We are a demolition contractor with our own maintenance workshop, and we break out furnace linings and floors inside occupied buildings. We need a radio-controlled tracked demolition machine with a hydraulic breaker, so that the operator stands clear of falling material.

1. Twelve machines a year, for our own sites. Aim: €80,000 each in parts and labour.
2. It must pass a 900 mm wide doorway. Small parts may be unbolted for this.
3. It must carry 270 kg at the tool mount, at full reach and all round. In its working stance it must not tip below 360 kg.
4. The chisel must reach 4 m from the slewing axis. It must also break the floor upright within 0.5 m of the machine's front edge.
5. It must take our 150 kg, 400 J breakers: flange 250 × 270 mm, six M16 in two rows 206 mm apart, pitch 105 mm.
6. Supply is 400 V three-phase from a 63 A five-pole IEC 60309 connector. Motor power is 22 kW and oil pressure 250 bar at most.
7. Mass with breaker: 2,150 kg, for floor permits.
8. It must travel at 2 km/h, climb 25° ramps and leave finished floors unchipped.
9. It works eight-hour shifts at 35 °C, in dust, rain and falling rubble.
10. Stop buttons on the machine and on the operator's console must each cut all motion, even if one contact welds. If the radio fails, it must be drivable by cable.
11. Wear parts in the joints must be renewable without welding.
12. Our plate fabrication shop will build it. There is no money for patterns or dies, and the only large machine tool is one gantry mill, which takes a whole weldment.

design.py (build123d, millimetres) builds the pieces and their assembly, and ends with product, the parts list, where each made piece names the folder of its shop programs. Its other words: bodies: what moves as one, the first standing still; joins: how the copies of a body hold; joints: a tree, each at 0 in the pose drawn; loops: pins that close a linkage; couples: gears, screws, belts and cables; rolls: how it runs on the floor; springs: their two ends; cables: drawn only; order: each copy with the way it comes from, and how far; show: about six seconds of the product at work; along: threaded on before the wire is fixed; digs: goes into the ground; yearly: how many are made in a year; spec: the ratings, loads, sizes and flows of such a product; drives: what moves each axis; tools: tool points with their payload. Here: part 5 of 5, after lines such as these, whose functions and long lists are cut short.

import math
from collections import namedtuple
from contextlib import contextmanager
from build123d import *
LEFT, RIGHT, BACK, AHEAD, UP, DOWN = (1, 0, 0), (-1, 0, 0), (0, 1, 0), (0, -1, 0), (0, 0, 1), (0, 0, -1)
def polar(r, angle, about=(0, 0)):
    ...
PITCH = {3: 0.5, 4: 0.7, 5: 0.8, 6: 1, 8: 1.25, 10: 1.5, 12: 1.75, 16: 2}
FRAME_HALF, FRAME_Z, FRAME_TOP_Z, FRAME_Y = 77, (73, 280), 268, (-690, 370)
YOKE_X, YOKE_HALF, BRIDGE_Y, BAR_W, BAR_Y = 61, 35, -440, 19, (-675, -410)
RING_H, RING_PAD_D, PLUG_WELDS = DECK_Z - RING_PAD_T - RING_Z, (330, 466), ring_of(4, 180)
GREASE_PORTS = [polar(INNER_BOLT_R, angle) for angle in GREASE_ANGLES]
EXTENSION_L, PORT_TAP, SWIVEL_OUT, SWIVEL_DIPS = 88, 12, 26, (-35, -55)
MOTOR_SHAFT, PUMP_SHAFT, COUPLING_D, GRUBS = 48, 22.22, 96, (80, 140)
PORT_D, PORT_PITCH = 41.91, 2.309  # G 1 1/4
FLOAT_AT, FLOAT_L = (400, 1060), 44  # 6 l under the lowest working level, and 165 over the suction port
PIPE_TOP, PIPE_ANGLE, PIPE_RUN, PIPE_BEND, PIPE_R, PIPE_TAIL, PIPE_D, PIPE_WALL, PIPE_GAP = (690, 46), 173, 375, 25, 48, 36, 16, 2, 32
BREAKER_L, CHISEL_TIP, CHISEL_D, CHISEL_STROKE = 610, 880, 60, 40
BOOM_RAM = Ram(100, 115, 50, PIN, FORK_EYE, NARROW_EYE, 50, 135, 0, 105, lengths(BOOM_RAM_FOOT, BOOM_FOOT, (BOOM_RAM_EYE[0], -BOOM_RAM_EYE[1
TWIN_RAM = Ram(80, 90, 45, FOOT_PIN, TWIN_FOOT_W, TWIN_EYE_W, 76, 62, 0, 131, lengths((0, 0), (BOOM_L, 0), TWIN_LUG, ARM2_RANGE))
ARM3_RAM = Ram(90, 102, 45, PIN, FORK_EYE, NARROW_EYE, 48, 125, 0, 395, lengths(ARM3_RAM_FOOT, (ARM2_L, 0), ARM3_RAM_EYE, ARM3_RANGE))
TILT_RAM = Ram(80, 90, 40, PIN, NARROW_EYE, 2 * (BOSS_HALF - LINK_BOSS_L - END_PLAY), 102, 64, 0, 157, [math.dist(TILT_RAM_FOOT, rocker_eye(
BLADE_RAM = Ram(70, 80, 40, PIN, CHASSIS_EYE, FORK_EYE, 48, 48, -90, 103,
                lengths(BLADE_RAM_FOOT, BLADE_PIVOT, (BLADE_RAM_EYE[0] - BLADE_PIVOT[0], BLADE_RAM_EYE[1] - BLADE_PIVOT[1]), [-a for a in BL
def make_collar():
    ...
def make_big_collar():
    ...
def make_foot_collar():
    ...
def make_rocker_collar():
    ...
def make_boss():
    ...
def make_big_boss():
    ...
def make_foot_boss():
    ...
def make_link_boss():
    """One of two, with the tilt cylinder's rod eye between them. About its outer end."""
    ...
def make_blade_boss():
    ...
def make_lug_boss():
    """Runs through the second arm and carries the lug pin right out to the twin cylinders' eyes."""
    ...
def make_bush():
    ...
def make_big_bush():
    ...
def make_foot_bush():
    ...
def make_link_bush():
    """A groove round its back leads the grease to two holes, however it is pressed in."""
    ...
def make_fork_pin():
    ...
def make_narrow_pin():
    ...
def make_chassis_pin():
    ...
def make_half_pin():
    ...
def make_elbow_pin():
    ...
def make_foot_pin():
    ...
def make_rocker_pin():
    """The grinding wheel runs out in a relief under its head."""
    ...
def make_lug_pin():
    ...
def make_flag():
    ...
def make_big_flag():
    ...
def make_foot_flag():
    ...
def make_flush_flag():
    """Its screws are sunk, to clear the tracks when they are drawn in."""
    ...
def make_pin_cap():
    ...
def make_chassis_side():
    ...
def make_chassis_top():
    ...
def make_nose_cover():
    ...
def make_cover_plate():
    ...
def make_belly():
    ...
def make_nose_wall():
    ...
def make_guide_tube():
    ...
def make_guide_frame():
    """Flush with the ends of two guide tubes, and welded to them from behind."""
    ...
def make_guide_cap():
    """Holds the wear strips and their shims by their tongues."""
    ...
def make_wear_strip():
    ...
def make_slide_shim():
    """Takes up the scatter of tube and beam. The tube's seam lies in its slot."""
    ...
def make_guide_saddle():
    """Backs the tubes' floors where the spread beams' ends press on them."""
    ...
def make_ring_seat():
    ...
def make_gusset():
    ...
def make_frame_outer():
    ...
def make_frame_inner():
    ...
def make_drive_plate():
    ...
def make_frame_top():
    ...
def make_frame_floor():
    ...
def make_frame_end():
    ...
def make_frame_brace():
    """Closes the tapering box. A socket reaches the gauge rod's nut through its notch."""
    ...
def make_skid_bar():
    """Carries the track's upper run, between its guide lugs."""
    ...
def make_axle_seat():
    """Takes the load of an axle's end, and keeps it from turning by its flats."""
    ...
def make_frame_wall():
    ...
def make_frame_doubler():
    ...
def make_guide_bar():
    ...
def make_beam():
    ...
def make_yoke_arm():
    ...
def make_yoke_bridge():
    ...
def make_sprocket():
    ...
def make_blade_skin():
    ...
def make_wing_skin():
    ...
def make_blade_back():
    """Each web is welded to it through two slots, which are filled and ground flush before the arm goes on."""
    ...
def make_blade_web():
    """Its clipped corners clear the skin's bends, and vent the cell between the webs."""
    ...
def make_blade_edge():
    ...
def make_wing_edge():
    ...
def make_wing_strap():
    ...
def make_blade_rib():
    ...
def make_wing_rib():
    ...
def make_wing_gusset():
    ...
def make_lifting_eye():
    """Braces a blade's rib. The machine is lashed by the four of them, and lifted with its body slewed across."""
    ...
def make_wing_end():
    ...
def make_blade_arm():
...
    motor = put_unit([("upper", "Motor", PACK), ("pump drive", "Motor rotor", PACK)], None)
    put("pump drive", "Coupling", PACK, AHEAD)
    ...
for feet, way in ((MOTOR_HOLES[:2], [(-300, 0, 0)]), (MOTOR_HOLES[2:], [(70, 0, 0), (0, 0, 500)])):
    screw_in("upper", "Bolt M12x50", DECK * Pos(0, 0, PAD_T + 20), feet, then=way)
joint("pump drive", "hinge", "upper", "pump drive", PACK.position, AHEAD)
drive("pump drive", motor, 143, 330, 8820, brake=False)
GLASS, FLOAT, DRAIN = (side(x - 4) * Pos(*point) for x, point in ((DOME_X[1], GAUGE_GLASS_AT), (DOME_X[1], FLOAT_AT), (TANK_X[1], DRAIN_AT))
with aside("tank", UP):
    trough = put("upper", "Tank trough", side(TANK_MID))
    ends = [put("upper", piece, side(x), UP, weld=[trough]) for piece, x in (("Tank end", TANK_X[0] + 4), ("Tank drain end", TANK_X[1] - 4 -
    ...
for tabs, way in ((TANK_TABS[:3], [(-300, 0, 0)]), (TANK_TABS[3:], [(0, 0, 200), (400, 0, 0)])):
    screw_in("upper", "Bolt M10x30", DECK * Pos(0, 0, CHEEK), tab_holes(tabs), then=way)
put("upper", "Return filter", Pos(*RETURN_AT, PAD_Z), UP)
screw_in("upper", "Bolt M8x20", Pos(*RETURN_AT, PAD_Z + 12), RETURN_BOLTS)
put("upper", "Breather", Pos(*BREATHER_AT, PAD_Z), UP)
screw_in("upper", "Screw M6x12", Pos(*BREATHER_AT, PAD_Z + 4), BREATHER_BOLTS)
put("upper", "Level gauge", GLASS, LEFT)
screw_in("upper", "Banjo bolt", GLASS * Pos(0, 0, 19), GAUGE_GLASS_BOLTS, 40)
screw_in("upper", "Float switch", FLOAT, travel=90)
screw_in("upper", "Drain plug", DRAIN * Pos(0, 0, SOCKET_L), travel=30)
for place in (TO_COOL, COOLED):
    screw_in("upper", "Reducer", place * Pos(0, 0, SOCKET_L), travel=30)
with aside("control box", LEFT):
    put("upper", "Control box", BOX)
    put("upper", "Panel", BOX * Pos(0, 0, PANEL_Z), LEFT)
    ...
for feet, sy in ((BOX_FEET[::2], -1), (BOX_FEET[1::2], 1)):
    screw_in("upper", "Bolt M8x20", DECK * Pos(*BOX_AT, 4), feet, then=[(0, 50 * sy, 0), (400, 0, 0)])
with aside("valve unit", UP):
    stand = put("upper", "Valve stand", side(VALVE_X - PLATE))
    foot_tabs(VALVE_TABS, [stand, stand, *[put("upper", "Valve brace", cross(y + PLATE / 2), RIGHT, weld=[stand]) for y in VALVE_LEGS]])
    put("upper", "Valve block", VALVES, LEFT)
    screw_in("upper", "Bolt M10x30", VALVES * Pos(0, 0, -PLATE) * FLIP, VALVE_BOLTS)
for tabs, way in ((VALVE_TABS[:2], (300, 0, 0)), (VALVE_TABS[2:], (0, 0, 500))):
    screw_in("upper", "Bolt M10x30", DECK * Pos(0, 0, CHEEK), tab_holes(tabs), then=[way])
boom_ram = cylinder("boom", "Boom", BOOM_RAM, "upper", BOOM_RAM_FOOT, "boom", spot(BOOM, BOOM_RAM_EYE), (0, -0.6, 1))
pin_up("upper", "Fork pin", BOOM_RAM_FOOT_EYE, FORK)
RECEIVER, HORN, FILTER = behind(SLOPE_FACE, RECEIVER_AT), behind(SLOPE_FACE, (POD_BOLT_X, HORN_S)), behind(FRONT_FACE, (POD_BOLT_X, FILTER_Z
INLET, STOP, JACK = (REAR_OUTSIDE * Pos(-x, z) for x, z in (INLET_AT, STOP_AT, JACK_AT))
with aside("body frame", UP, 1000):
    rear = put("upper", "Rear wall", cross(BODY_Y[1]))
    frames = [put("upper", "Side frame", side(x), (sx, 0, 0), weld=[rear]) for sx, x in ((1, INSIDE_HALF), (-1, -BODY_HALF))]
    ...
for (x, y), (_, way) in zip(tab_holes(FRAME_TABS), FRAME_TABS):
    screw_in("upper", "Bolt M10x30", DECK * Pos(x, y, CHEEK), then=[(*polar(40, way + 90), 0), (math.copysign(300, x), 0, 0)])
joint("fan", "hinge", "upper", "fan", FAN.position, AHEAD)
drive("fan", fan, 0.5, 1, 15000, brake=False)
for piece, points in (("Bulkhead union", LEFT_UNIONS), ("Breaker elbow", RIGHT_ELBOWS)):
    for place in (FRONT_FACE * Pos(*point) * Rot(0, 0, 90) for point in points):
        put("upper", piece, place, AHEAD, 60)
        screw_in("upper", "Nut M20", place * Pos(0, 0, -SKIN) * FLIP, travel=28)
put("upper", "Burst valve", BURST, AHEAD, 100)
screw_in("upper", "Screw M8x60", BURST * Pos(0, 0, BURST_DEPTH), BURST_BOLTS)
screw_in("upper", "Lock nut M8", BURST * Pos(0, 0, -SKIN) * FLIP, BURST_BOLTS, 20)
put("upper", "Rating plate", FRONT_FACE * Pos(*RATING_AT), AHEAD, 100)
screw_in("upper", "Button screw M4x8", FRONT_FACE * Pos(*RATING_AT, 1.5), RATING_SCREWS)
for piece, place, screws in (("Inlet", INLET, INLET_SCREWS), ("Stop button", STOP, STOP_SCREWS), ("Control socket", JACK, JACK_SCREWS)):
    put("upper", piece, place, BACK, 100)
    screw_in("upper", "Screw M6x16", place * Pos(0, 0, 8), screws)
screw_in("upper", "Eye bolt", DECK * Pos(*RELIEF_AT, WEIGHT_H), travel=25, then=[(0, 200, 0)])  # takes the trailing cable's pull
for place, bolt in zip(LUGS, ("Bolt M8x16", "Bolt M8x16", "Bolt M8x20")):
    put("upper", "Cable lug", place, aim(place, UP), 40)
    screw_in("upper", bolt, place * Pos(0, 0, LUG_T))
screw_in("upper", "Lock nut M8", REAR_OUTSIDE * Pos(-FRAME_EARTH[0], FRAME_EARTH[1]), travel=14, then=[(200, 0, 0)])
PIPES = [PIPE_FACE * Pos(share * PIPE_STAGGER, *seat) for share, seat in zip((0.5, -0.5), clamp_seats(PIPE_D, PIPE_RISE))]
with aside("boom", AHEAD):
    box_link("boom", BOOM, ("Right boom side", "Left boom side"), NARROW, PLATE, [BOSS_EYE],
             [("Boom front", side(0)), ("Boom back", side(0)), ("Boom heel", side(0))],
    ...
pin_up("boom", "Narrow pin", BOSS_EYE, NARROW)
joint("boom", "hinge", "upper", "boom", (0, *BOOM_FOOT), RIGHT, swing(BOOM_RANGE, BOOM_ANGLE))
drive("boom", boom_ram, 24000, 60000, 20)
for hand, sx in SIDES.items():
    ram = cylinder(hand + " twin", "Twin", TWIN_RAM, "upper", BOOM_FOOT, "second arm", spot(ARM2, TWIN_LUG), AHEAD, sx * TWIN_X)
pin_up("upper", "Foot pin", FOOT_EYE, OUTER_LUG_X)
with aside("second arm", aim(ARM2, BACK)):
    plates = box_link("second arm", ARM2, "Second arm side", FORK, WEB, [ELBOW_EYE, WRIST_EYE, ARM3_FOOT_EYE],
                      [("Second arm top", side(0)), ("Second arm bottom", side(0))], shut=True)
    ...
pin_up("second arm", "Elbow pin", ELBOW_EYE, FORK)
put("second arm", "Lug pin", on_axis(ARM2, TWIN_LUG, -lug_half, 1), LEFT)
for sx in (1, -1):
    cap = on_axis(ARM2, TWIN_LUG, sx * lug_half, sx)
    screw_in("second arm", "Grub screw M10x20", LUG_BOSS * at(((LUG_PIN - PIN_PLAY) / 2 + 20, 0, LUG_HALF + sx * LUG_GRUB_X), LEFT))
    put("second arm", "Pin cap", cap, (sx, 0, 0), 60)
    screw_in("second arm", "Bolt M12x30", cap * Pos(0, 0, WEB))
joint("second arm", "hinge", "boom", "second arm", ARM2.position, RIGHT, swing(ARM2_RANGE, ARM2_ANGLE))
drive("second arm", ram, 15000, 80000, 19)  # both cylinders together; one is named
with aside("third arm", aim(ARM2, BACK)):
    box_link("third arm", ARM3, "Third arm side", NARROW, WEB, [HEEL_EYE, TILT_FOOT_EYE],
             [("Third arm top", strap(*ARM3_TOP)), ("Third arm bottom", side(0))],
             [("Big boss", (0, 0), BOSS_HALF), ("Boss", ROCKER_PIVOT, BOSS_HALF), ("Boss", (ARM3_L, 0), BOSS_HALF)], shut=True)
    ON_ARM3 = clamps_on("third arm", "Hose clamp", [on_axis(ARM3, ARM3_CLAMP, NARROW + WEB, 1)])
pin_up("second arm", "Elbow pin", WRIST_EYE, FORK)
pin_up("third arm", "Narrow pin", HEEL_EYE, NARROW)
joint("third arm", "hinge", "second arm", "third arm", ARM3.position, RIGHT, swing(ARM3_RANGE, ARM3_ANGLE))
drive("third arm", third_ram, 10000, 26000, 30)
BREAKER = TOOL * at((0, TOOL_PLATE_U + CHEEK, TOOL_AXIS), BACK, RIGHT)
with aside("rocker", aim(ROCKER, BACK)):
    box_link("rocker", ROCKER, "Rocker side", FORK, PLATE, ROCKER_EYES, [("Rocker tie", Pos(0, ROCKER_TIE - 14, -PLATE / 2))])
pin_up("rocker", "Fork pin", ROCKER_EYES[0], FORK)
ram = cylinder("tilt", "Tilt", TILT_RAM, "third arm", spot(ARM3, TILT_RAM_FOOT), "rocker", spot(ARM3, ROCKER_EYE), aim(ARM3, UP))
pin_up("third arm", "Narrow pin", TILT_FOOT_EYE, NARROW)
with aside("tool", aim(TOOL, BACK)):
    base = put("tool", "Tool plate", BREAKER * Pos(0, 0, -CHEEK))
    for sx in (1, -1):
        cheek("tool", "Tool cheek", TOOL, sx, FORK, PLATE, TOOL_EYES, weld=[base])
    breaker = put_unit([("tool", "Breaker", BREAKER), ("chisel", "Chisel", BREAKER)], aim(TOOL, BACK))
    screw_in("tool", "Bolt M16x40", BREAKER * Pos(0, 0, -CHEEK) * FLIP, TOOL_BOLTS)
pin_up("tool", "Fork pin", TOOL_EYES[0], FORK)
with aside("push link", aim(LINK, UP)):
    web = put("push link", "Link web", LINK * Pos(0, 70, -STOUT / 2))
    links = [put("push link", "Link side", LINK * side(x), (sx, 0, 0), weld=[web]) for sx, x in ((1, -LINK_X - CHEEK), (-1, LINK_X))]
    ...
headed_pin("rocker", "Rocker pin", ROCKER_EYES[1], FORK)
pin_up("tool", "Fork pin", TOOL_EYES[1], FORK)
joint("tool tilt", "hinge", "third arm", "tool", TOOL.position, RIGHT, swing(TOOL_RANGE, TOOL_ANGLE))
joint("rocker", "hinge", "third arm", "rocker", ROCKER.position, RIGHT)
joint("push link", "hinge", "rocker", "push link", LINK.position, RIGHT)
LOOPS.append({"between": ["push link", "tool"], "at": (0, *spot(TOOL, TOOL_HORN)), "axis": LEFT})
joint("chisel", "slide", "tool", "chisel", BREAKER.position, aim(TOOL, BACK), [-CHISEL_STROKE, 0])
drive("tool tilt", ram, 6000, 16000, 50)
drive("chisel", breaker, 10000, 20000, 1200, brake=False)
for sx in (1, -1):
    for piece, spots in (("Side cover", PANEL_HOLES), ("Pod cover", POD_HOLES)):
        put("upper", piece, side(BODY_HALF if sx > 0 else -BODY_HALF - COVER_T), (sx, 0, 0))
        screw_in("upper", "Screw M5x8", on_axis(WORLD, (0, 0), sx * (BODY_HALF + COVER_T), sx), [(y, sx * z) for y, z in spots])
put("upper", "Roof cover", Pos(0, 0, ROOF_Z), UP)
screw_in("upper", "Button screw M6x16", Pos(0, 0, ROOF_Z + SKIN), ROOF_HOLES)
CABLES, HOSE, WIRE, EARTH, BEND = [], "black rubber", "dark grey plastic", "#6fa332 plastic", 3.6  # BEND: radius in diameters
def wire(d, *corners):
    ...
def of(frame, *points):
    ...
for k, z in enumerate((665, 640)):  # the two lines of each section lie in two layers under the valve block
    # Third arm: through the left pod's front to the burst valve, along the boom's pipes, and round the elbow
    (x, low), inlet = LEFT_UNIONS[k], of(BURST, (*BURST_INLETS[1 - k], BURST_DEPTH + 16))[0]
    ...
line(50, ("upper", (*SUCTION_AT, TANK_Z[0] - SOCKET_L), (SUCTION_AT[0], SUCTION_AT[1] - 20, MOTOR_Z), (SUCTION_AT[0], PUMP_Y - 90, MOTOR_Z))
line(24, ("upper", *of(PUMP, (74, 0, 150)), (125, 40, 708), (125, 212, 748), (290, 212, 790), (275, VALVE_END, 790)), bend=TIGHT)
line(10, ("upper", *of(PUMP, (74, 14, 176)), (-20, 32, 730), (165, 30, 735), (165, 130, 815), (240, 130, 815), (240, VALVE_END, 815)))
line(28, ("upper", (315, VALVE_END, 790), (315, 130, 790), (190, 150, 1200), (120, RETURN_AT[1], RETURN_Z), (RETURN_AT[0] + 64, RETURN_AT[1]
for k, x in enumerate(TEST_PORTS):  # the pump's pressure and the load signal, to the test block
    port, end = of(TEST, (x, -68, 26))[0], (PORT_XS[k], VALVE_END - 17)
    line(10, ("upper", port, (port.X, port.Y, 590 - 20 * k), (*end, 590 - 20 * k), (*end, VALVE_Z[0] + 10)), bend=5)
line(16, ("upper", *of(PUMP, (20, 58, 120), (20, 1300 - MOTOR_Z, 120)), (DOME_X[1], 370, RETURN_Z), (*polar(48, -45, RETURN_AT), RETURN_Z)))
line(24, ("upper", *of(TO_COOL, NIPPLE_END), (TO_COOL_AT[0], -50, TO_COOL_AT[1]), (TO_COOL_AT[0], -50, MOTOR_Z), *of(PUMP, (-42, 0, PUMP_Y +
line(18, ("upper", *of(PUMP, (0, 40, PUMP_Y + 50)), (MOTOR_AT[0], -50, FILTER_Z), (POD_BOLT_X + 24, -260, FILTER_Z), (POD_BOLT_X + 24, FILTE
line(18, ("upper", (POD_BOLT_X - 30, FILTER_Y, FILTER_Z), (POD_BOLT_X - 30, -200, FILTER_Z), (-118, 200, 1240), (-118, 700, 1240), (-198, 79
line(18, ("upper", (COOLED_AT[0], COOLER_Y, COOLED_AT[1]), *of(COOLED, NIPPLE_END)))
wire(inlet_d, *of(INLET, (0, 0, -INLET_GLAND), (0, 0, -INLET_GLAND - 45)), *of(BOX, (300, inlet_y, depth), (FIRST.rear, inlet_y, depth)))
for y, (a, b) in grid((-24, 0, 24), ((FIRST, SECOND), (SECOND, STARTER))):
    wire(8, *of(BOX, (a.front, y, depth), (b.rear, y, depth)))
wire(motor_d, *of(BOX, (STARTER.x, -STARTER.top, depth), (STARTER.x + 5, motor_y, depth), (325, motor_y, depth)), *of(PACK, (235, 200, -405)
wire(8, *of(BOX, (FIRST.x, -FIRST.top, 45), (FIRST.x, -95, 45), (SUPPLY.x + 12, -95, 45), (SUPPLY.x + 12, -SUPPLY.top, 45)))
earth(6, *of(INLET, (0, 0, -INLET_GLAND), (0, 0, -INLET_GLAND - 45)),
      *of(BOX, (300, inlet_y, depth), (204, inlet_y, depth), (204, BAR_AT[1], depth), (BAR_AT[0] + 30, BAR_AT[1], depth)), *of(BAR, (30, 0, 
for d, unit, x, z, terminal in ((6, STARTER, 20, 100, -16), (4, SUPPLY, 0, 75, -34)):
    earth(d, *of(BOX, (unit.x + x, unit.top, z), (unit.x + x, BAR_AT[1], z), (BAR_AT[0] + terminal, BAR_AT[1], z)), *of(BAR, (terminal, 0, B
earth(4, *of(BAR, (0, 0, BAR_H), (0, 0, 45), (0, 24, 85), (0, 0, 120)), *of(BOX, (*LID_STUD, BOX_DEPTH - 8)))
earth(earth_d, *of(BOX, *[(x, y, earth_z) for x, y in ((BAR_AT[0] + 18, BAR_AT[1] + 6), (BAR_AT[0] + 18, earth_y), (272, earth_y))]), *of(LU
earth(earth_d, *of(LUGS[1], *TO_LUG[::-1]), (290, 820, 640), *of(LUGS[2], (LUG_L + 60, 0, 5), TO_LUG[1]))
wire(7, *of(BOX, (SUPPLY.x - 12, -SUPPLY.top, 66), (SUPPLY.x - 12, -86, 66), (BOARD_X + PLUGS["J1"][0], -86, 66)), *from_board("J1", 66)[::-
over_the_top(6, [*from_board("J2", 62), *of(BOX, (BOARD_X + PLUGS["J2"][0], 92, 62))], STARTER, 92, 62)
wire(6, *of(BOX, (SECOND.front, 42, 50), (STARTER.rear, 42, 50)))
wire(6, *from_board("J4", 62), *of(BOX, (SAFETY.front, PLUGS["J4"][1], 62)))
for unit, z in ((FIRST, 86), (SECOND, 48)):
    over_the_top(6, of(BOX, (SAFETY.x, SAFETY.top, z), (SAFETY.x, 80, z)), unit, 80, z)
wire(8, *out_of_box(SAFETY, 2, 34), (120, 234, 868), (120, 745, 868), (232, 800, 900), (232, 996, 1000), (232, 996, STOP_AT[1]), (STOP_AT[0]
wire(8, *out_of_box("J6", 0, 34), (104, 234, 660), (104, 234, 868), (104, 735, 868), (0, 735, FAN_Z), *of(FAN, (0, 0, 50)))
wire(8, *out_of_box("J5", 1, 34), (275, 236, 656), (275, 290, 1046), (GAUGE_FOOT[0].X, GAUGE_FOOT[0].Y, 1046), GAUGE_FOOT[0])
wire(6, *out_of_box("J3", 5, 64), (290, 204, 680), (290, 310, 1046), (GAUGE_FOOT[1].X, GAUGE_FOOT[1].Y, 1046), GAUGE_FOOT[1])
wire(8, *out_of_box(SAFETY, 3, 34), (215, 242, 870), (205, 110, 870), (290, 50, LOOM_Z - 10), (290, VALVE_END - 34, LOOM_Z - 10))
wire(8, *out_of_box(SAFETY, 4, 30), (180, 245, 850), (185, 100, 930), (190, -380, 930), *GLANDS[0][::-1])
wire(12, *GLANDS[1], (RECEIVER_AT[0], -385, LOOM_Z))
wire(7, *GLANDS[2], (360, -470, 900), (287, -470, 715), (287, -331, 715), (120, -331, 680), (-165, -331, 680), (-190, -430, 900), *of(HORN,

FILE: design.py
# The receiver's inputs: the float switch, and the socket for cable control
TOP_GLANDS = [of(RECEIVER, (x, 242, 36), (x, 202, 36)) for x in UPPER_GLANDS]
wire(6, *of(FLOAT, (0, 0, FLOAT_L), (0, 0, 300)), (250, 215, 1100), (250, 100, 1270), *TOP_GLANDS[0])
wire(8, *of(JACK, (0, 0, -JACK_L), (0, 0, -JACK_L - 50)), (262, 900, 1360), (262, 260, 1360), (275, 200, 1300), (290, 90, 1300), *TOP_GLANDS[1])


def copies(piece, shape):
    return [place * shape for place in PLACES[piece]]


if __name__ == "__main__":
    assembly = Compound(children=[
        *copies("Chassis side", make_chassis_side()),  # Chassis side
        *copies("Collar", make_collar()),  # Collar
        *copies("Chassis top", make_chassis_top()),  # Chassis top
        *copies("Belly", make_belly()),  # Belly
        *copies("Nose wall", make_nose_wall()),  # Nose wall
        *copies("Guide tube", make_guide_tube()),  # Guide tube
        *copies("Guide frame", make_guide_frame()),  # Guide frame
        *copies("Guide saddle", make_guide_saddle()),  # Guide saddle
        *copies("Guide cap", make_guide_cap()),  # Guide cap
        *copies("Wear strip", make_wear_strip()),  # Wear strip
        *copies("Slide shim", make_slide_shim()),  # Slide shim
        *copies("Ring seat", make_ring_seat()),  # Ring seat
        *copies("Gusset", make_gusset()),  # Gusset
        *copies("Blade barrel", make_blade_barrel()),  # Blade barrel
        *copies("Blade rod", make_blade_rod()),  # Blade rod
        *copies("Half pin", make_half_pin()),  # Half pin
        *copies("Flag", make_flag()),  # Flag
        *copies("Flush flag", make_flush_flag()),  # Flush flag
        *copies("Blade arm", make_blade_arm()),  # Blade arm
        *copies("Blade arm top", make_blade_arm_top()),  # Blade arm top
        *copies("Blade arm belly", make_blade_arm_belly()),  # Blade arm belly
        *copies("Blade skin", make_blade_skin()),  # Blade skin
        *copies("Blade web", make_blade_web()),  # Blade web
        *copies("Blade back", make_blade_back()),  # Blade back
        *copies("Blade edge", make_blade_edge()),  # Blade edge
        *copies("Blade rib", make_blade_rib()),  # Blade rib
        *copies("Lifting eye", make_lifting_eye()),  # Lifting eye
        *copies("Wing rib", make_wing_rib()),  # Wing rib
        *copies("Wing gusset", make_wing_gusset()),  # Wing gusset
        *copies("Blade boss", make_blade_boss()),  # Blade boss
        *copies("Bush", make_bush()),  # Bush
        *copies("Dust seal", make_dust_seal()),  # Dust seal
        *copies("Chassis pin", make_chassis_pin()),  # Chassis pin
        *copies("Grease nipple", make_grease_nipple()),  # Grease nipple
        *copies("Fork pin", make_fork_pin()),  # Fork pin
        *copies("Wing skin", make_wing_skin()),  # Wing skin
        *copies("Wing edge", make_wing_edge()),  # Wing edge
        *copies("Wing strap", make_wing_strap()),  # Wing strap
        *copies("Wing end", make_wing_end()),  # Wing end
        *copies("Nose cover", make_nose_cover()),  # Nose cover
        *copies("Cover plate", make_cover_plate()),  # Cover plate
        *copies("Gauge barrel", make_gauge_barrel()),  # Gauge barrel
        *copies("Gauge rod", make_gauge_rod()),  # Gauge rod
        *copies("Frame inner", make_frame_inner()),  # Frame inner
        *copies("Beam", make_beam()),  # Beam
        *copies("Guide bar", make_guide_bar()),  # Guide bar
        *copies("Frame top", make_frame_top()),  # Frame top
        *copies("Frame wall", make_frame_wall()),  # Frame wall
        *copies("Frame end", make_frame_end()),  # Frame end
        *copies("Frame floor", make_frame_floor()),  # Frame floor
        *copies("Frame brace", make_frame_brace()),  # Frame brace
        *copies("Drive plate", make_drive_plate()),  # Drive plate
        *copies("Skid bar", make_skid_bar()),  # Skid bar
        *copies("Axle seat", make_axle_seat()),  # Axle seat
        *copies("Frame outer", make_frame_outer()),  # Frame outer
        *copies("Frame doubler", make_frame_doubler()),  # Frame doubler
        *copies("Yoke bridge", make_yoke_bridge()),  # Yoke bridge
        *copies("Yoke arm", make_yoke_arm()),  # Yoke arm
        *copies("Tensioner", make_tensioner()),  # Tensioner
        *copies("Tensioner ram", make_tensioner_ram()),  # Tensioner ram
        *copies("Tensioner plunger", make_tensioner_plunger()),  # Tensioner plunger
        *copies("Recoil spring", make_recoil_spring()),  # Recoil spring
        *copies("Idler", make_idler()),  # Idler
        *copies("Idler axle", make_idler_axle()),  # Idler axle
        *copies("Roller", make_roller()),  # Roller
        *copies("Roller axle", make_roller_axle()),  # Roller axle
        *copies("Pipe clamp", make_pipe_clamp()),  # Pipe clamp
        *copies("Boom clamp", make_boom_clamp()),  # Boom clamp
        *copies("Travel motor", make_travel_motor()),  # Travel motor
        *copies("Travel hub", make_travel_hub()),  # Travel hub
        *copies("Sprocket", make_sprocket()),  # Sprocket
        *copies("Rubber track", make_rubber_track()),  # Rubber track
        *copies("Union body", make_union_body()),  # Union body
        *copies("Union spindle", make_union_spindle()),  # Union spindle
        *copies("Port extension", make_port_extension()),  # Port extension
        *copies("Swivel elbow", make_swivel_elbow()),  # Swivel elbow
        *copies("Outer race", make_outer_race()),  # Outer race
        *copies("Inner race", make_inner_race()),  # Inner race
        *copies("Grease extension", make_grease_extension()),  # Grease extension
        *copies("Deck", make_deck()),  # Deck
        *copies("Ring pad", make_ring_pad()),  # Ring pad
        *copies("Deck rib", make_deck_rib()),  # Deck rib
        *copies("Counterweight", make_counterweight()),  # Counterweight
        *copies("Turret tie", make_turret_tie()),  # Turret tie
        *copies("Turret cheek", make_turret_cheek()),  # Turret cheek
        *copies("Long cheek", make_long_cheek()),  # Long cheek
        *copies("Nose tube", make_nose_tube()),  # Nose tube
        *copies("Foot collar", make_foot_collar()),  # Foot collar
        *copies("Big collar", make_big_collar()),  # Big collar
        *copies("Outer lug", make_outer_lug()),  # Outer lug
        *copies("Pinion guard", make_pinion_guard()),  # Pinion guard
        *copies("Guard floor", make_guard_floor()),  # Guard floor
        *copies("Slew motor", make_slew_motor()),  # Slew motor
        *copies("Slew pinion", make_slew_pinion()),  # Slew pinion
        *copies("Tee block", make_tee_block()),  # Tee block
        *copies("Motor pad", make_motor_pad()),  # Motor pad
        *copies("Motor", make_motor()),  # Motor
        *copies("Motor rotor", make_motor_rotor()),  # Motor rotor
        *copies("Coupling", make_coupling()),  # Coupling
        *copies("Bell housing", make_bell_housing()),  # Bell housing
        *copies("Main pump", make_main_pump()),  # Main pump
        *copies("Pump shaft", make_pump_shaft()),  # Pump shaft
        *copies("Cooling pump", make_cooling_pump()),  # Cooling pump
        *copies("Control box", make_control_box()),  # Control box
        *copies("Panel", make_panel()),  # Panel
        *copies("Contactor", make_contactor()),  # Contactor
        *copies("Soft starter", make_soft_starter()),  # Soft starter
        *copies("Power supply", make_power_supply()),  # Power supply
        *copies("Safety relay", make_safety_relay()),  # Safety relay
        *copies("Earth bar", make_earth_bar()),  # Earth bar
        *copies("Standoff", make_standoff()),  # Standoff
        *copies("Relay board", make_relay_board()),  # Relay board
        *copies("Box lid", make_box_lid()),  # Box lid
        *copies("Tank trough", make_tank_trough()),  # Tank trough
        *copies("Tank baffle", make_tank_baffle()),  # Tank baffle
        *copies("Tank end", make_tank_end()),  # Tank end
        *copies("Tank drain end", make_tank_drain_end()),  # Tank drain end
        *copies("Dome shell", make_dome_shell()),  # Dome shell
        *copies("Dome end", make_dome_end()),  # Dome end
        *copies("Dome gauge end", make_dome_gauge_end()),  # Dome gauge end
        *copies("Tank lid", make_tank_lid()),  # Tank lid
        *copies("Tank pad", make_tank_pad()),  # Tank pad
        *copies("Tank socket", make_tank_socket()),  # Tank socket
        *copies("Tank stand", make_tank_stand()),  # Tank stand
        *copies("Tank portal", make_tank_portal()),  # Tank portal
        *copies("Foot tab", make_foot_tab()),  # Foot tab
        *copies("Return filter", make_return_filter()),  # Return filter
        *copies("Breather", make_breather()),  # Breather
        *copies("Level gauge", make_level_gauge()),  # Level gauge
        *copies("Float switch", make_float_switch()),  # Float switch
        *copies("Banjo bolt", make_banjo_bolt()),  # Banjo bolt
        *copies("Drain plug", make_drain_plug()),  # Drain plug
        *copies("Reducer", make_reducer()),  # Reducer
        *copies("Valve stand", make_valve_stand()),  # Valve stand
        *copies("Valve brace", make_valve_brace()),  # Valve brace
        *copies("Valve block", make_valve_block()),  # Valve block
        *copies("Boom barrel", make_boom_barrel()),  # Boom barrel
        *copies("Boom rod", make_boom_rod()),  # Boom rod
        *copies("Rear wall", make_rear_wall()),  # Rear wall
        *copies("Side frame", make_side_frame()),  # Side frame
        *copies("Cross bar", make_cross_bar()),  # Cross bar
        *copies("Post", make_post()),  # Post
        *copies("Roof cover", make_roof_cover()),  # Roof cover
        *copies("Side cover", make_side_cover()),  # Side cover
        *copies("Pod cover", make_pod_cover()),  # Pod cover
        *copies("Roof", make_roof()),  # Roof
        *copies("Left pod front", make_left_pod_front()),  # Left pod front
        *copies("Right pod front", make_right_pod_front()),  # Right pod front
        *copies("Pod web", make_pod_web()),  # Pod web
        *copies("Rear rib", make_rear_rib()),  # Rear rib
        *copies("Inlet hood", make_inlet_hood()),  # Inlet hood
        *copies("Test block", make_test_block()),  # Test block
        *copies("Oil cooler", make_oil_cooler()),  # Oil cooler
        *copies("Fan guard", make_fan_guard()),  # Fan guard
        *copies("Fan wheel", make_fan_wheel()),  # Fan wheel
        *copies("Receiver", make_receiver()),  # Receiver
        *copies("Horn", make_horn()),  # Horn
        *copies("Pressure filter", make_pressure_filter()),  # Pressure filter
        *copies("Bulkhead union", make_bulkhead_union()),  # Bulkhead union
        *copies("Breaker elbow", make_breaker_elbow()),  # Breaker elbow

        *copies("Burst valve", make_burst_valve()),  # Burst valve
        *copies("Rating plate", make_rating_plate()),  # Rating plate
        *copies("Inlet", make_inlet()),  # Inlet
        *copies("Stop button", make_stop_button()),  # Stop button
        *copies("Control socket", make_control_socket()),  # Control socket
        *copies("Eye bolt", make_eye_bolt()),  # Eye bolt
        *copies("Cable lug", make_cable_lug()),  # Cable lug
        *copies("Right boom side", make_right_boom_side()),  # Right boom side
        *copies("Boom front", make_boom_front()),  # Boom front
        *copies("Boom back", make_boom_back()),  # Boom back
        *copies("Boom heel", make_boom_heel()),  # Boom heel
        *copies("Left boom side", make_left_boom_side()),  # Left boom side
        *copies("Foot boss", make_foot_boss()),  # Foot boss
        *copies("Foot bush", make_foot_bush()),  # Foot bush
        *copies("Foot dust seal", make_foot_dust_seal()),  # Foot dust seal
        *copies("Big boss", make_big_boss()),  # Big boss
        *copies("Big bush", make_big_bush()),  # Big bush
        *copies("Big dust seal", make_big_dust_seal()),  # Big dust seal
        *copies("Boom pipe", make_boom_pipe()),  # Boom pipe
        *copies("Pipe union", make_pipe_union()),  # Pipe union
        *copies("Hose union", make_hose_union()),  # Hose union
        *copies("Narrow pin", make_narrow_pin()),  # Narrow pin
        *copies("Twin barrel", make_twin_barrel()),  # Twin barrel
        *copies("Twin rod", make_twin_rod()),  # Twin rod
        *copies("Foot pin", make_foot_pin()),  # Foot pin
        *copies("Foot flag", make_foot_flag()),  # Foot flag
        *copies("Big flag", make_big_flag()),  # Big flag
        *copies("Second arm side", make_second_arm_side()),  # Second arm side
        *copies("Lug boss", make_lug_boss()),  # Lug boss
        *copies("Second arm top", make_second_arm_top()),  # Second arm top
        *copies("Second arm bottom", make_second_arm_bottom()),  # Second arm bottom
        *copies("Hose clamp", make_hose_clamp()),  # Hose clamp
        *copies("Elbow pin", make_elbow_pin()),  # Elbow pin
        *copies("Lug pin", make_lug_pin()),  # Lug pin
        *copies("Pin cap", make_pin_cap()),  # Pin cap
        *copies("Third arm barrel", make_third_arm_barrel()),  # Third arm barrel
        *copies("Third arm rod", make_third_arm_rod()),  # Third arm rod
        *copies("Third arm side", make_third_arm_side()),  # Third arm side
        *copies("Third arm top", make_third_arm_top()),  # Third arm top
        *copies("Third arm bottom", make_third_arm_bottom()),  # Third arm bottom
        *copies("Boss", make_boss()),  # Boss
        *copies("Rocker side", make_rocker_side()),  # Rocker side
        *copies("Rocker collar", make_rocker_collar()),  # Rocker collar
        *copies("Rocker tie", make_rocker_tie()),  # Rocker tie
        *copies("Rocker pin", make_rocker_pin()),  # Rocker pin
        *copies("Tilt barrel", make_tilt_barrel()),  # Tilt barrel
        *copies("Tilt rod", make_tilt_rod()),  # Tilt rod
        *copies("Tool plate", make_tool_plate()),  # Tool plate
        *copies("Tool cheek", make_tool_cheek()),  # Tool cheek
        *copies("Breaker", make_breaker()),  # Breaker
        *copies("Chisel", make_chisel()),  # Chisel
        *copies("Link web", make_link_web()),  # Link web
        *copies("Link side", make_link_side()),  # Link side
        *copies("Link boss", make_link_boss()),  # Link boss
        *copies("Link bush", make_link_bush()),  # Link bush
        *copies("Bolt M8x16", make_bolt(8, 16)),  # Bolt M8x16
        *copies("Bolt M8x20", make_bolt(8, 20)),  # Bolt M8x20
        *copies("Bolt M8x25", make_bolt(8, 25)),  # Bolt M8x25
        *copies("Bolt M8x30", make_bolt(8, 30)),  # Bolt M8x30
        *copies("Bolt M10x16", make_bolt(10, 16)),  # Bolt M10x16
        *copies("Bolt M10x20", make_bolt(10, 20)),  # Bolt M10x20
        *copies("Bolt M10x30", make_bolt(10, 30)),  # Bolt M10x30
        *copies("Bolt M10x35", make_bolt(10, 35)),  # Bolt M10x35
        *copies("Bolt M10x45", make_bolt(10, 45)),  # Bolt M10x45
        *copies("Bolt M12x30", make_bolt(12, 30)),  # Bolt M12x30
        *copies("Bolt M12x35", make_bolt(12, 35)),  # Bolt M12x35
        *copies("Bolt M12x50", make_bolt(12, 50)),  # Bolt M12x50
        *copies("Bolt M12x70", make_bolt(12, 70)),  # Bolt M12x70
        *copies("Bolt M16x40", make_bolt(16, 40)),  # Bolt M16x40
        *copies("Bolt M16x60", make_bolt(16, 60)),  # Bolt M16x60
        *copies("Button screw M4x8", make_button_screw(4, 8)),  # Button screw M4x8
        *copies("Button screw M6x16", make_button_screw(6, 16)),  # Button screw M6x16
        *copies("Grub screw M8x20", make_grub_screw(8, 20)),  # Grub screw M8x20
        *copies("Grub screw M8x35", make_grub_screw(8, 35)),  # Grub screw M8x35
        *copies("Grub screw M10x20", make_grub_screw(10, 20)),  # Grub screw M10x20
        *copies("Lock nut M8", make_nut(8, 13, 6.8, 2.4)),  # Lock nut M8
        *copies("Lock nut M16", make_nut(16, 24, 14.8, 4.8)),  # Lock nut M16
        *copies("Nut M20", make_nut(20, 30, 10)),  # Nut M20
        *copies("Screw M3x6", make_screw(3, 6)),  # Screw M3x6
        *copies("Screw M5x8", make_screw(5, 8)),  # Screw M5x8
        *copies("Screw M5x12", make_screw(5, 12)),  # Screw M5x12
        *copies("Screw M6x12", make_screw(6, 12)),  # Screw M6x12
        *copies("Screw M6x16", make_screw(6, 16)),  # Screw M6x16
        *copies("Screw M8x25", make_screw(8, 25)),  # Screw M8x25
        *copies("Screw M8x60", make_screw(8, 60)),  # Screw M8x60
        *copies("Screw M10x16", make_screw(10, 16)),  # Screw M10x16
        *copies("Screw M10x30", make_screw(10, 30)),  # Screw M10x30
        *copies("Screw M12x30", make_screw(12, 30)),  # Screw M12x30
        *copies("Screw M12x50", make_screw(12, 50)),  # Screw M12x50
        *copies("Sunk screw M6x16", make_sunk_screw(6, 16)),  # Sunk screw M6x16
        *copies("Sunk screw M8x20", make_sunk_screw(8, 20)),  # Sunk screw M8x20
        *copies("Sunk screw M12x35", make_sunk_screw(12, 35)),  # Sunk screw M12x35
        *copies("Sunk screw M12x45", make_sunk_screw(12, 45)),  # Sunk screw M12x45
    ])

# ---------------------------------------------------------------- the product

WHITE, DARK, BRIGHT, ZINC = "#f1f0ea paint", "#2b2d31 paint", "chrome", "zinc steel"
S355, ROD, BRONZE = "structural steel S355", "alloy steel 42CrMo4", "phosphor bronze"


def made(material, finish, *names):
    return {name: {"folder": name.lower().replace(" ", "_"), "material": material, "finish": finish} for name in names}


def threads(taps):
    return [{"male": False, "d": t.d, "pitch": PITCH[t.d], "from": [x, y, t.z], "to": [x, y, t.z + t.depth]} for t in taps for x, y in t.spots]


def stud(d, pitch, start, end):
    return {"male": True, "d": d, "pitch": pitch, "from": [0, 0, start], "to": [0, 0, end]}


def socket(d, pitch, mouth, way, depth):
    return {"male": False, "d": d, "pitch": pitch, "from": list(mouth), "to": list(Vector(mouth) + Vector(way) * depth)}


def bought(name, finish, kg, taps=(), more=(), material="steel"):
    listed = threads(taps) + list(more)
    return {"bought": name, "finish": finish, "material": material, "grams": round(1000 * kg), **({"threads": listed} if listed else {})}


def bought_ram(kind, ram, barrel_kg, rod_kg):
    name = f"hydraulic cylinder {ram.bore}/{ram.rod} x {abs(ram.span[1] - ram.span[0]):.0f}, 250 bar, with load-holding valve and greased eyes"
    return {kind + " barrel": bought(name, WHITE, barrel_kg), kind + " rod": bought(name, BRIGHT, rod_kg)}


STANDARDS = {"Bolt": "ISO4017", "Screw": "ISO4762", "Button screw": "ISO7380", "Sunk screw": "ISO10642", "Grub screw": "ISO4026", "Lock nut": "ISO7040"}
GAUGE_RAM = "hydraulic cylinder 40/28 x 185, 250 bar, flange mounted, both ports behind the flange, with self-aligning rod coupler"
TRAVEL_DRIVE = "travel drive: hydraulic motor 12 cm3, planetary gearbox 37:1, counterbalance valve, spring-applied brake, internal drain"
TENSIONER = "track tensioner: grease cylinder of 55 stroke with check valve, in series with a caged recoil spring preloaded to 21.6 kN"
ROLLER, IDLER = (f"track {wheel} for 230 x 48 track, oil-filled, on its axle with two face seals" for wheel in ("roller", "idler"))
SLEW_RING = "four-point ball slewing bearing 564 x 388, module 6, 94 teeth, with lip seals and two grease ports in its inner race"
SLEW_UNIT = "slew drive: orbital hydraulic motor 80 cm3, planetary gearbox 4:1, crossover relief 150 bar, spring-applied brake, pinion of 17 teeth"
UNION = "hydraulic rotary union, 10 ways"
MOTOR = "three-phase motor 400 V 22 kW, 1470 rpm, IEC 180 L B35"
MAIN_PUMP = "load-sensing axial piston pump 50 cm3, 250 bar, power limiter, SAE B"
COOLER_FAN = "fan motor 24 V 120 W with axial wheel 330 mm and guard"
HAMMER = "hydraulic breaker 400 J: percussion cylinder with moil point 60 mm"

product = {
    "name": "Radio-controlled tracked demolition machine",
    "yearly": 12,
    "pieces": {
        **made(S355, WHITE, "Chassis side", "Chassis top", "Belly", "Nose wall", "Nose cover", "Cover plate", "Guide tube", "Guide frame", "Guide saddle", "Guide cap",
               "Ring seat", "Gusset", "Frame inner", "Frame outer", "Frame top", "Frame wall", "Frame end", "Frame floor", "Frame brace", "Frame doubler",
               "Drive plate", "Skid bar", "Axle seat", "Guide bar", "Beam", "Yoke arm", "Yoke bridge",
               "Blade arm", "Blade arm top", "Blade arm belly", "Blade skin", "Blade web", "Blade back", "Blade edge", "Blade rib", "Lifting eye",
               "Wing skin", "Wing edge", "Wing strap", "Wing rib", "Wing gusset", "Wing end",
               "Deck", "Ring pad", "Deck rib", "Counterweight", "Pinion guard", "Guard floor", "Turret cheek", "Long cheek", "Turret tie", "Outer lug", "Nose tube",
               "Foot tab", "Left pod front", "Right pod front", "Pod web", "Side frame", "Post", "Cross bar", "Roof", "Rear wall", "Rear rib", "Inlet hood",
               "Roof cover", "Side cover", "Pod cover",
               "Tank trough", "Tank end", "Tank drain end", "Tank baffle", "Tank lid", "Dome shell", "Dome end", "Dome gauge end", "Tank pad", "Tank socket",
               "Tank stand", "Tank portal", "Valve stand", "Valve brace",
               "Left boom side", "Right boom side", "Boom front", "Boom back", "Boom heel", "Second arm side", "Second arm top", "Second arm bottom",
               "Third arm side", "Third arm top", "Third arm bottom", "Rocker side", "Rocker tie", "Link side", "Link web", "Tool cheek", "Tool plate",
               "Collar", "Big collar", "Foot collar", "Rocker collar", "Boss", "Big boss", "Foot boss", "Blade boss", "Lug boss", "Link boss"),
        **made(S355, ZINC, "Flag", "Big flag", "Foot flag", "Flush flag", "Pin cap", "Motor pad", "Panel"),
        **made("mild steel S235", ZINC, "Boom pipe"),
        **made(ROD, BRIGHT, "Fork pin", "Narrow pin", "Chassis pin", "Half pin", "Elbow pin", "Foot pin", "Rocker pin", "Lug pin"),
        **made(BRONZE, "bronze", "Bush", "Big bush", "Foot bush"),
        **made("acetal (POM)", "black plastic", "Wear strip", "Slide shim"),
        **made("wear steel 450 HB", DARK, "Sprocket"),
        **made("aluminium 5052-H32", "#d42a22 paint", "Rating plate"),
        **made("FR4", "green", "Relay board"),
        **bought_ram("Boom", BOOM_RAM, 21, 14), **bought_ram("Twin", TWIN_RAM, 13, 13), **bought_ram("Third arm", ARM3_RAM, 12, 9),
        **bought_ram("Tilt", TILT_RAM, 9, 7), **bought_ram("Blade", BLADE_RAM, 9, 6),
        "Gauge barrel": bought(GAUGE_RAM, WHITE, 2.2),
        "Gauge rod": bought(GAUGE_RAM, BRIGHT, 1.5, more=[stud(16, 2, GAUGE_REACH + GAUGE_STUD, GAUGE_REACH)]),
        "Rubber track": bought("rubber track 230 x 48 x 76, steel cords and forged cores", "#2c2d2f rubber", 58, material="rubber"),
        "Travel motor": bought(TRAVEL_DRIVE, DARK, 14, DRIVE_TAPS),
        "Travel hub": bought(TRAVEL_DRIVE, DARK, 11, HUB_TAPS),
        "Roller": bought(ROLLER, DARK, 6.5),
        "Roller axle": bought(ROLLER, "steel", 1.1, axle_taps(FRAME_HALF)),
        "Idler": bought(IDLER, DARK, 15),
        "Idler axle": bought(IDLER, "steel", 0.9, axle_taps(YOKE_X)),
        "Tensioner ram": bought(TENSIONER, BRIGHT, 2.2, TENSIONER_TAPS),
        "Tensioner": bought(TENSIONER, ZINC, 3),
        "Tensioner plunger": bought(TENSIONER, BRIGHT, 1.7, PLUNGER_TAPS),
        "Recoil spring": bought(TENSIONER, DARK, 6.5, material="spring steel"),
        "Outer race": bought(SLEW_RING, "blackened steel", 25),
        "Inner race": bought(SLEW_RING, "blackened steel", 18, RACE_TAPS, [socket(10, 1, (*port, RING_H), DOWN, NIPPLE_TAP) for port in GREASE_PORTS]),
        "Grease extension": bought("grease line extension M10x1 with angle block", ZINC, 0.04,
                                   more=[stud(10, 1, 0, 2 - NIPPLE_TAP), socket(10, 1, EXTENSION_MOUTH.position, RIGHT, NIPPLE_TAP)]),
        "Slew motor": bought(SLEW_UNIT, DARK, 19),
        "Slew pinion": bought(SLEW_UNIT, "blackened steel", 4.5),
        "Union body": bought(UNION, DARK, 13, more=[socket(20, 1.5, mouth, way, PORT_TAP + 2) for mouth, way in TRAVEL_PORTS]),
        "Union spindle": bought(UNION, ZINC, 18, UNION_TAPS),
        "Motor": bought(MOTOR, "#c9ccc8 paint", 105, material="aluminium"),
        "Motor rotor": bought(MOTOR, "steel", 45),
        "Bell housing": bought("bell housing 350, IEC 180 to SAE B", "aluminium", 6, BELL_TAPS, material="aluminium"),
        "Coupling": bought("jaw coupling size 42, bores 48 and 22.22 with keyways", "steel", 3.5,
                           more=[{"male": False, "d": 8, "pitch": PITCH[8], "from": [0, COUPLING_D / 2, z], "to": [0, d / 2, z]} for z,
                                 d in zip(GRUBS, (MOTOR_SHAFT, PUMP_SHAFT))]),
        "Main pump": bought(MAIN_PUMP, DARK, 18, PUMP_TAPS, material="cast iron"),
        "Pump shaft": bought(MAIN_PUMP, "steel", 5),
        "Cooling pump": bought("gear pump 16 cm3, SAE A, with relief valve 10 bar", "aluminium", 3, material="aluminium"),
        "Valve block": bought("proportional load-sensing valve block, 11 sections, relief 250 bar, breaker section 160 bar, coils 24 V 0.7 A, "
                              "with a dump valve that is open without current", "#8d9094 paint", 36, VALVE_TAPS, material="cast iron"),
        "Return filter": bought("tank-top return filter 10 um with bypass, outlet tube, drain port and gasket", "aluminium", 2, material="aluminium"),
        "Pressure filter": bought("in-line filter 10 um, 25 bar, with bypass", DARK, 6, POD_TAPS),
        "Breather": bought("filler breather with gasket", "black plastic", 0.2, material="PA6"),
        "Level gauge": bought("oil level gauge, 127 between centres, with thermostat 45 C and a contact that opens at 80 C", "black plastic", 0.2, material="PA6"),
        "Float switch": bought("side-mounted float switch M20x1.5 with seal, 24 V, opens at low level", "brass", 0.15, more=[stud(20, 1.5, 0, -14)], material="brass"),
        "Test block": bought("test block with two pressure test points, 400 bar", "aluminium", 0.5, material="aluminium"),
        "Banjo bolt": bought("banjo bolt M10x30 with sealing rings", ZINC, 0.025, more=[stud(10, PITCH[10], -14, -30)]),
        "Drain plug": bought("magnetic plug DIN 908 G 1 1/4 with seal", ZINC, 0.2, more=[stud(PORT_D, PORT_PITCH, 0, -16)]),
        "Reducer": bought("reducing adapter G 1 1/4 with seal", ZINC, 0.3, more=[stud(PORT_D, PORT_PITCH, 0, -16)]),
        "Pipe union": bought("straight cutting-ring union ISO 8434-1, 16 S", ZINC, 0.15),
        "Hose union": bought("straight cutting-ring union ISO 8434-1, 16 S, with swivel hose end", ZINC, 0.3),
        "Link bush": bought("flanged bush 40 x 48 x 40, high-strength bronze, with grease groove", "bronze", 0.19, material="bronze"),
        "Port extension": bought("long stud connector M20x1.5 with seal, 24 degree cone, 400 bar", ZINC, 0.22,
                                 more=[stud(20, 1.5, 0, -PORT_TAP), stud(20, 1.5, EXTENSION_L + PORT_TAP, EXTENSION_L - 4)]),
        "Swivel elbow": bought("elbow with swivel nut, 24 degree cone M20x1.5, 400 bar", ZINC, 0.13, more=[socket(20, 1.5, (0, 0, 0), UP, PORT_TAP)]),
        "Breaker elbow": bought("bulkhead elbow 24 degree cone M20x1.5, with swivel hose end", ZINC, 0.35, more=[stud(20, 1.5, 0, -ELBOW_L)]),
        "Bulkhead union": bought("bulkhead union 24 degree cone M20x1.5", ZINC, 0.15, more=[stud(20, 1.5, 0, -ELBOW_L)]),
        "Tee block": bought("manifold, two ways with two outlets each, 250 bar", ZINC, 5),
        "Burst valve": bought("double hose-burst valve, 250 bar", ZINC, 2),
        "Pipe clamp": bought("twin pipe clamp DIN 3015, 16 mm", "black plastic", 0.06, material="PP"),
        "Boom clamp": bought("twin pipe clamp DIN 3015, 16 mm, on a spacer of 16", "black plastic", 0.08, material="PP"),
        "Hose clamp": bought("twin hose clamp DIN 3015, 22 mm", "black plastic", 0.09, material="PP"),
        "Oil cooler": {**bought("air oil cooler 8 kW with shroud", WHITE, 12, COOLER_TAPS, material="aluminium"), "inside": "#55595e paint"},
        "Fan guard": bought(COOLER_FAN, "black plastic", 1.8, material="PA6"),
        "Fan wheel": bought(COOLER_FAN, "#33373d plastic", 0.6, material="PA6"),
        "Receiver": bought("radio receiver 24 V with proportional outputs, two monitored stop contacts, start contact, timed alarm input and input for cable control",
                           "#b8241f plastic", 3, RECEIVER_TAPS, material="PA6"),
        "Horn": bought("signal horn 24 V 20 W", "black plastic", 0.5, POD_TAPS, material="PA6"),
        "Inlet": bought("wall-mounted angled inlet IEC 60309, five poles, 400 V 63 A, IP67, with lockable isolator, fuses 63 A and gland",
                        "#c0281e plastic", 2.8, material="PA6"),
        "Stop button": bought("emergency stop button, two break contacts", "#c0281e plastic", 0.15, material="PA6"),
        "Control socket": bought("panel socket for cable control, seven poles, 24 V, IP67, with cap", "aluminium", 0.12, material="aluminium"),
        "Eye bolt": bought("eye bolt DIN 580 M12", ZINC, 0.17, more=[stud(12, PITCH[12], 0, -20.5)]),
        "Cable lug": bought("ring terminal DIN 46234, M8, 10 mm2", "tinned copper", 0.005, material="copper"),
        "Earth bar": bought("earth bar, five terminals to 16 mm2", "brass", 0.12, material="brass"),
        "Control box": bought("steel enclosure 440 x 320 x 170, IP65, with cable glands", "#c9ccc8 paint", 8, BOX_TAPS),
        "Box lid": bought("enclosure lid 440 x 320 with gasket and earth stud", "#c9ccc8 paint", 2.5),
        "Contactor": bought("contactor 400 V 50 A, coil 24 V, with mirror contact and auxiliary contact", "grey plastic", 1, material="PA6"),
        "Soft starter": bought("soft starter 400 V 22 kW with bypass, overload relay and phase monitor", "dark grey plastic", 1.9, material="PA6"),
        "Power supply": bought("power supply 400 V to 24 V 20 A, with fused input", "aluminium", 1.1, material="aluminium"),
        "Safety relay": bought("safety relay 24 V, two channels, cross-fault detection, monitored reset, three force-guided contacts 6 A", "#e3c322 plastic", 0.2,
                               material="PA6"),
        "Standoff": bought("hexagon standoff M3x10, male and female", "brass", 0.002, STANDOFF_TAPS, [stud(3, PITCH[3], 0, -6)], "brass"),
        "Breaker": bought(HAMMER, "#c0281e paint", 140, BREAKER_TAPS),
        "Chisel": bought(HAMMER, "blackened steel", 10),
        "Dust seal": bought("dust seal 58 x 68", "black rubber", 0.004, material="rubber NBR"),
        "Big dust seal": bought("dust seal 70 x 80", "black rubber", 0.005, material="rubber NBR"),
        "Foot dust seal": bought("dust seal 85 x 95", "black rubber", 0.006, material="rubber NBR"),
        "Grease nipple": bought("grease nipple DIN 71412 M10x1", ZINC, 0.008, more=[stud(10, 1, 0, -6)]),
        **{name: {"bought": f"{STANDARDS[kind]} {size}"} for name in PLACES for kind, _, size in [name.rpartition(" ")] if kind in STANDARDS},
        "Nut M20": {"bought": "ISO4035 M20x1.5"},
    },
    "bodies": BODIES,
    "joins": JOINS,
    "joints": JOINTS,
    "loops": LOOPS,
    "couples": COUPLES,
    "rolls": {"along": AHEAD, "wheels": WHEELS},
    "springs": SPRINGS,
    # A cylinder's brake is its load-holding valve; rated is its push on the shortest lever, and speed is the mean over its stroke
    "drives": DRIVES,
    # At full reach over the side the centre of mass, with oil but without the covers, lies 274 from the slew axis with the breaker (150 kg) and 432 with the rated 270 kg.
    # It tips at 411 kg over the lowered blades' ends (600), at 346 kg over the roller treads with the tracks spread (525), and at 199 kg with them drawn in (340).
    # Load chart, up to about 75% of tipping: 270 kg on the blades, 260 kg on the spread tracks, and the breaker alone on the drawn-in tracks, which are for doorways.
    "tools": [{"on": "Tool plate-1", "at": BREAKER.position, "payload_kg": 120}],  # 270 kg with the breaker
    "digs": ["Chisel-1"],

    # Rails: 400 V 3~ 42 A from the inlet, through its isolator and fuses, two contactors in series and the soft starter to the motor (5 x 10 and 4 x 10 mm2),
    # and from ahead of the contactors to the power supply; 24 V 20 A from there to J1 of the relay board: F1 7.5 A for controls and valves, F2 7.5 A for the fan.
    # Stop: each of the safety relay's two channels runs through one contact of the stop button and one of the receiver. Its three contacts feed the two
    # contactors' coils (0.3 A each) and the valves (3 A), whose dump valve opens without them. Only a new start command resets it, and only
    # through the mirror contacts of both contactors. The receiver switches the valve coils through the loom, and the horn.
    # Soft starter: J2 gives it 24 V, and the second contactor's auxiliary contact its run signal. The hot-oil contact (J3) and the starter's trip contact (J2)
    # in series hold K1, which feeds the safety relay and the receiver (J4, 5 A): hot oil, overload or a wrong phase stop the machine.
    # Low oil: the float switch is on the receiver's alarm input. It sounds the horn, and stops the pump if it stays open for 10 s; a key held on the console
    # bridges it, so that the rods can be drawn in.
    # Thermostat: J5; it pulls K2, which runs the fan (J6, 5 A).
    # Earth: from the inlet to the bar, and from there to soft starter and motor, power supply, lid and deck; a lead joins the deck to the body frame.
    # Hydraulics: 250 bar, 75 l/min; one valve section and two hoses to each axis, and one section for both gauges; the brakes lift with their motors' pressure.
    "cables": CABLES,
    "order": ORDER[0],
    "show": [
        {"move": {"front blade": 25, "rear blade": 25}, "seconds": 0.4},
        {"move": {"roll": 500}, "seconds": 1.1},
        {"move": {"front blade": 0, "rear blade": 0, "slew": 25, "second arm": 25, "tool tilt": 25, "pump drive": 720, "fan": 720}, "seconds": 0.9},
        {"move": {"boom": -46, "second arm": 18, "third arm": 4, "tool tilt": -26, "pump drive": 1800, "fan": 1800}, "seconds": 1.3},
        *[{"move": {"chisel": stroke}, "seconds": 0.12} for _ in range(4) for stroke in (-CHISEL_STROKE, 0)],
        {"move": {"slew": -15, "boom": 5, "second arm": -10, "third arm": -45, "tool tilt": -50, "pump drive": 2880, "fan": 2880}, "seconds": 1.4},
    ],
    "spec": {"grams": 2150000, "volts": 400, "watts": 22000,
             "loads": [{"on": "Tool plate-1", "newtons": 2700, "way": DOWN}, {"in": "Boom pipe-1", "bar": 250}],
             "flows": [{"of": "oil", "bar": 250, "in": of(pipe, (3, 0, 0))[0], "out": of(pipe, (*polar(-3, PIPE_BEND, PIPE_END), 0))[0], "bore": 10} for pipe in PIPES]},
}
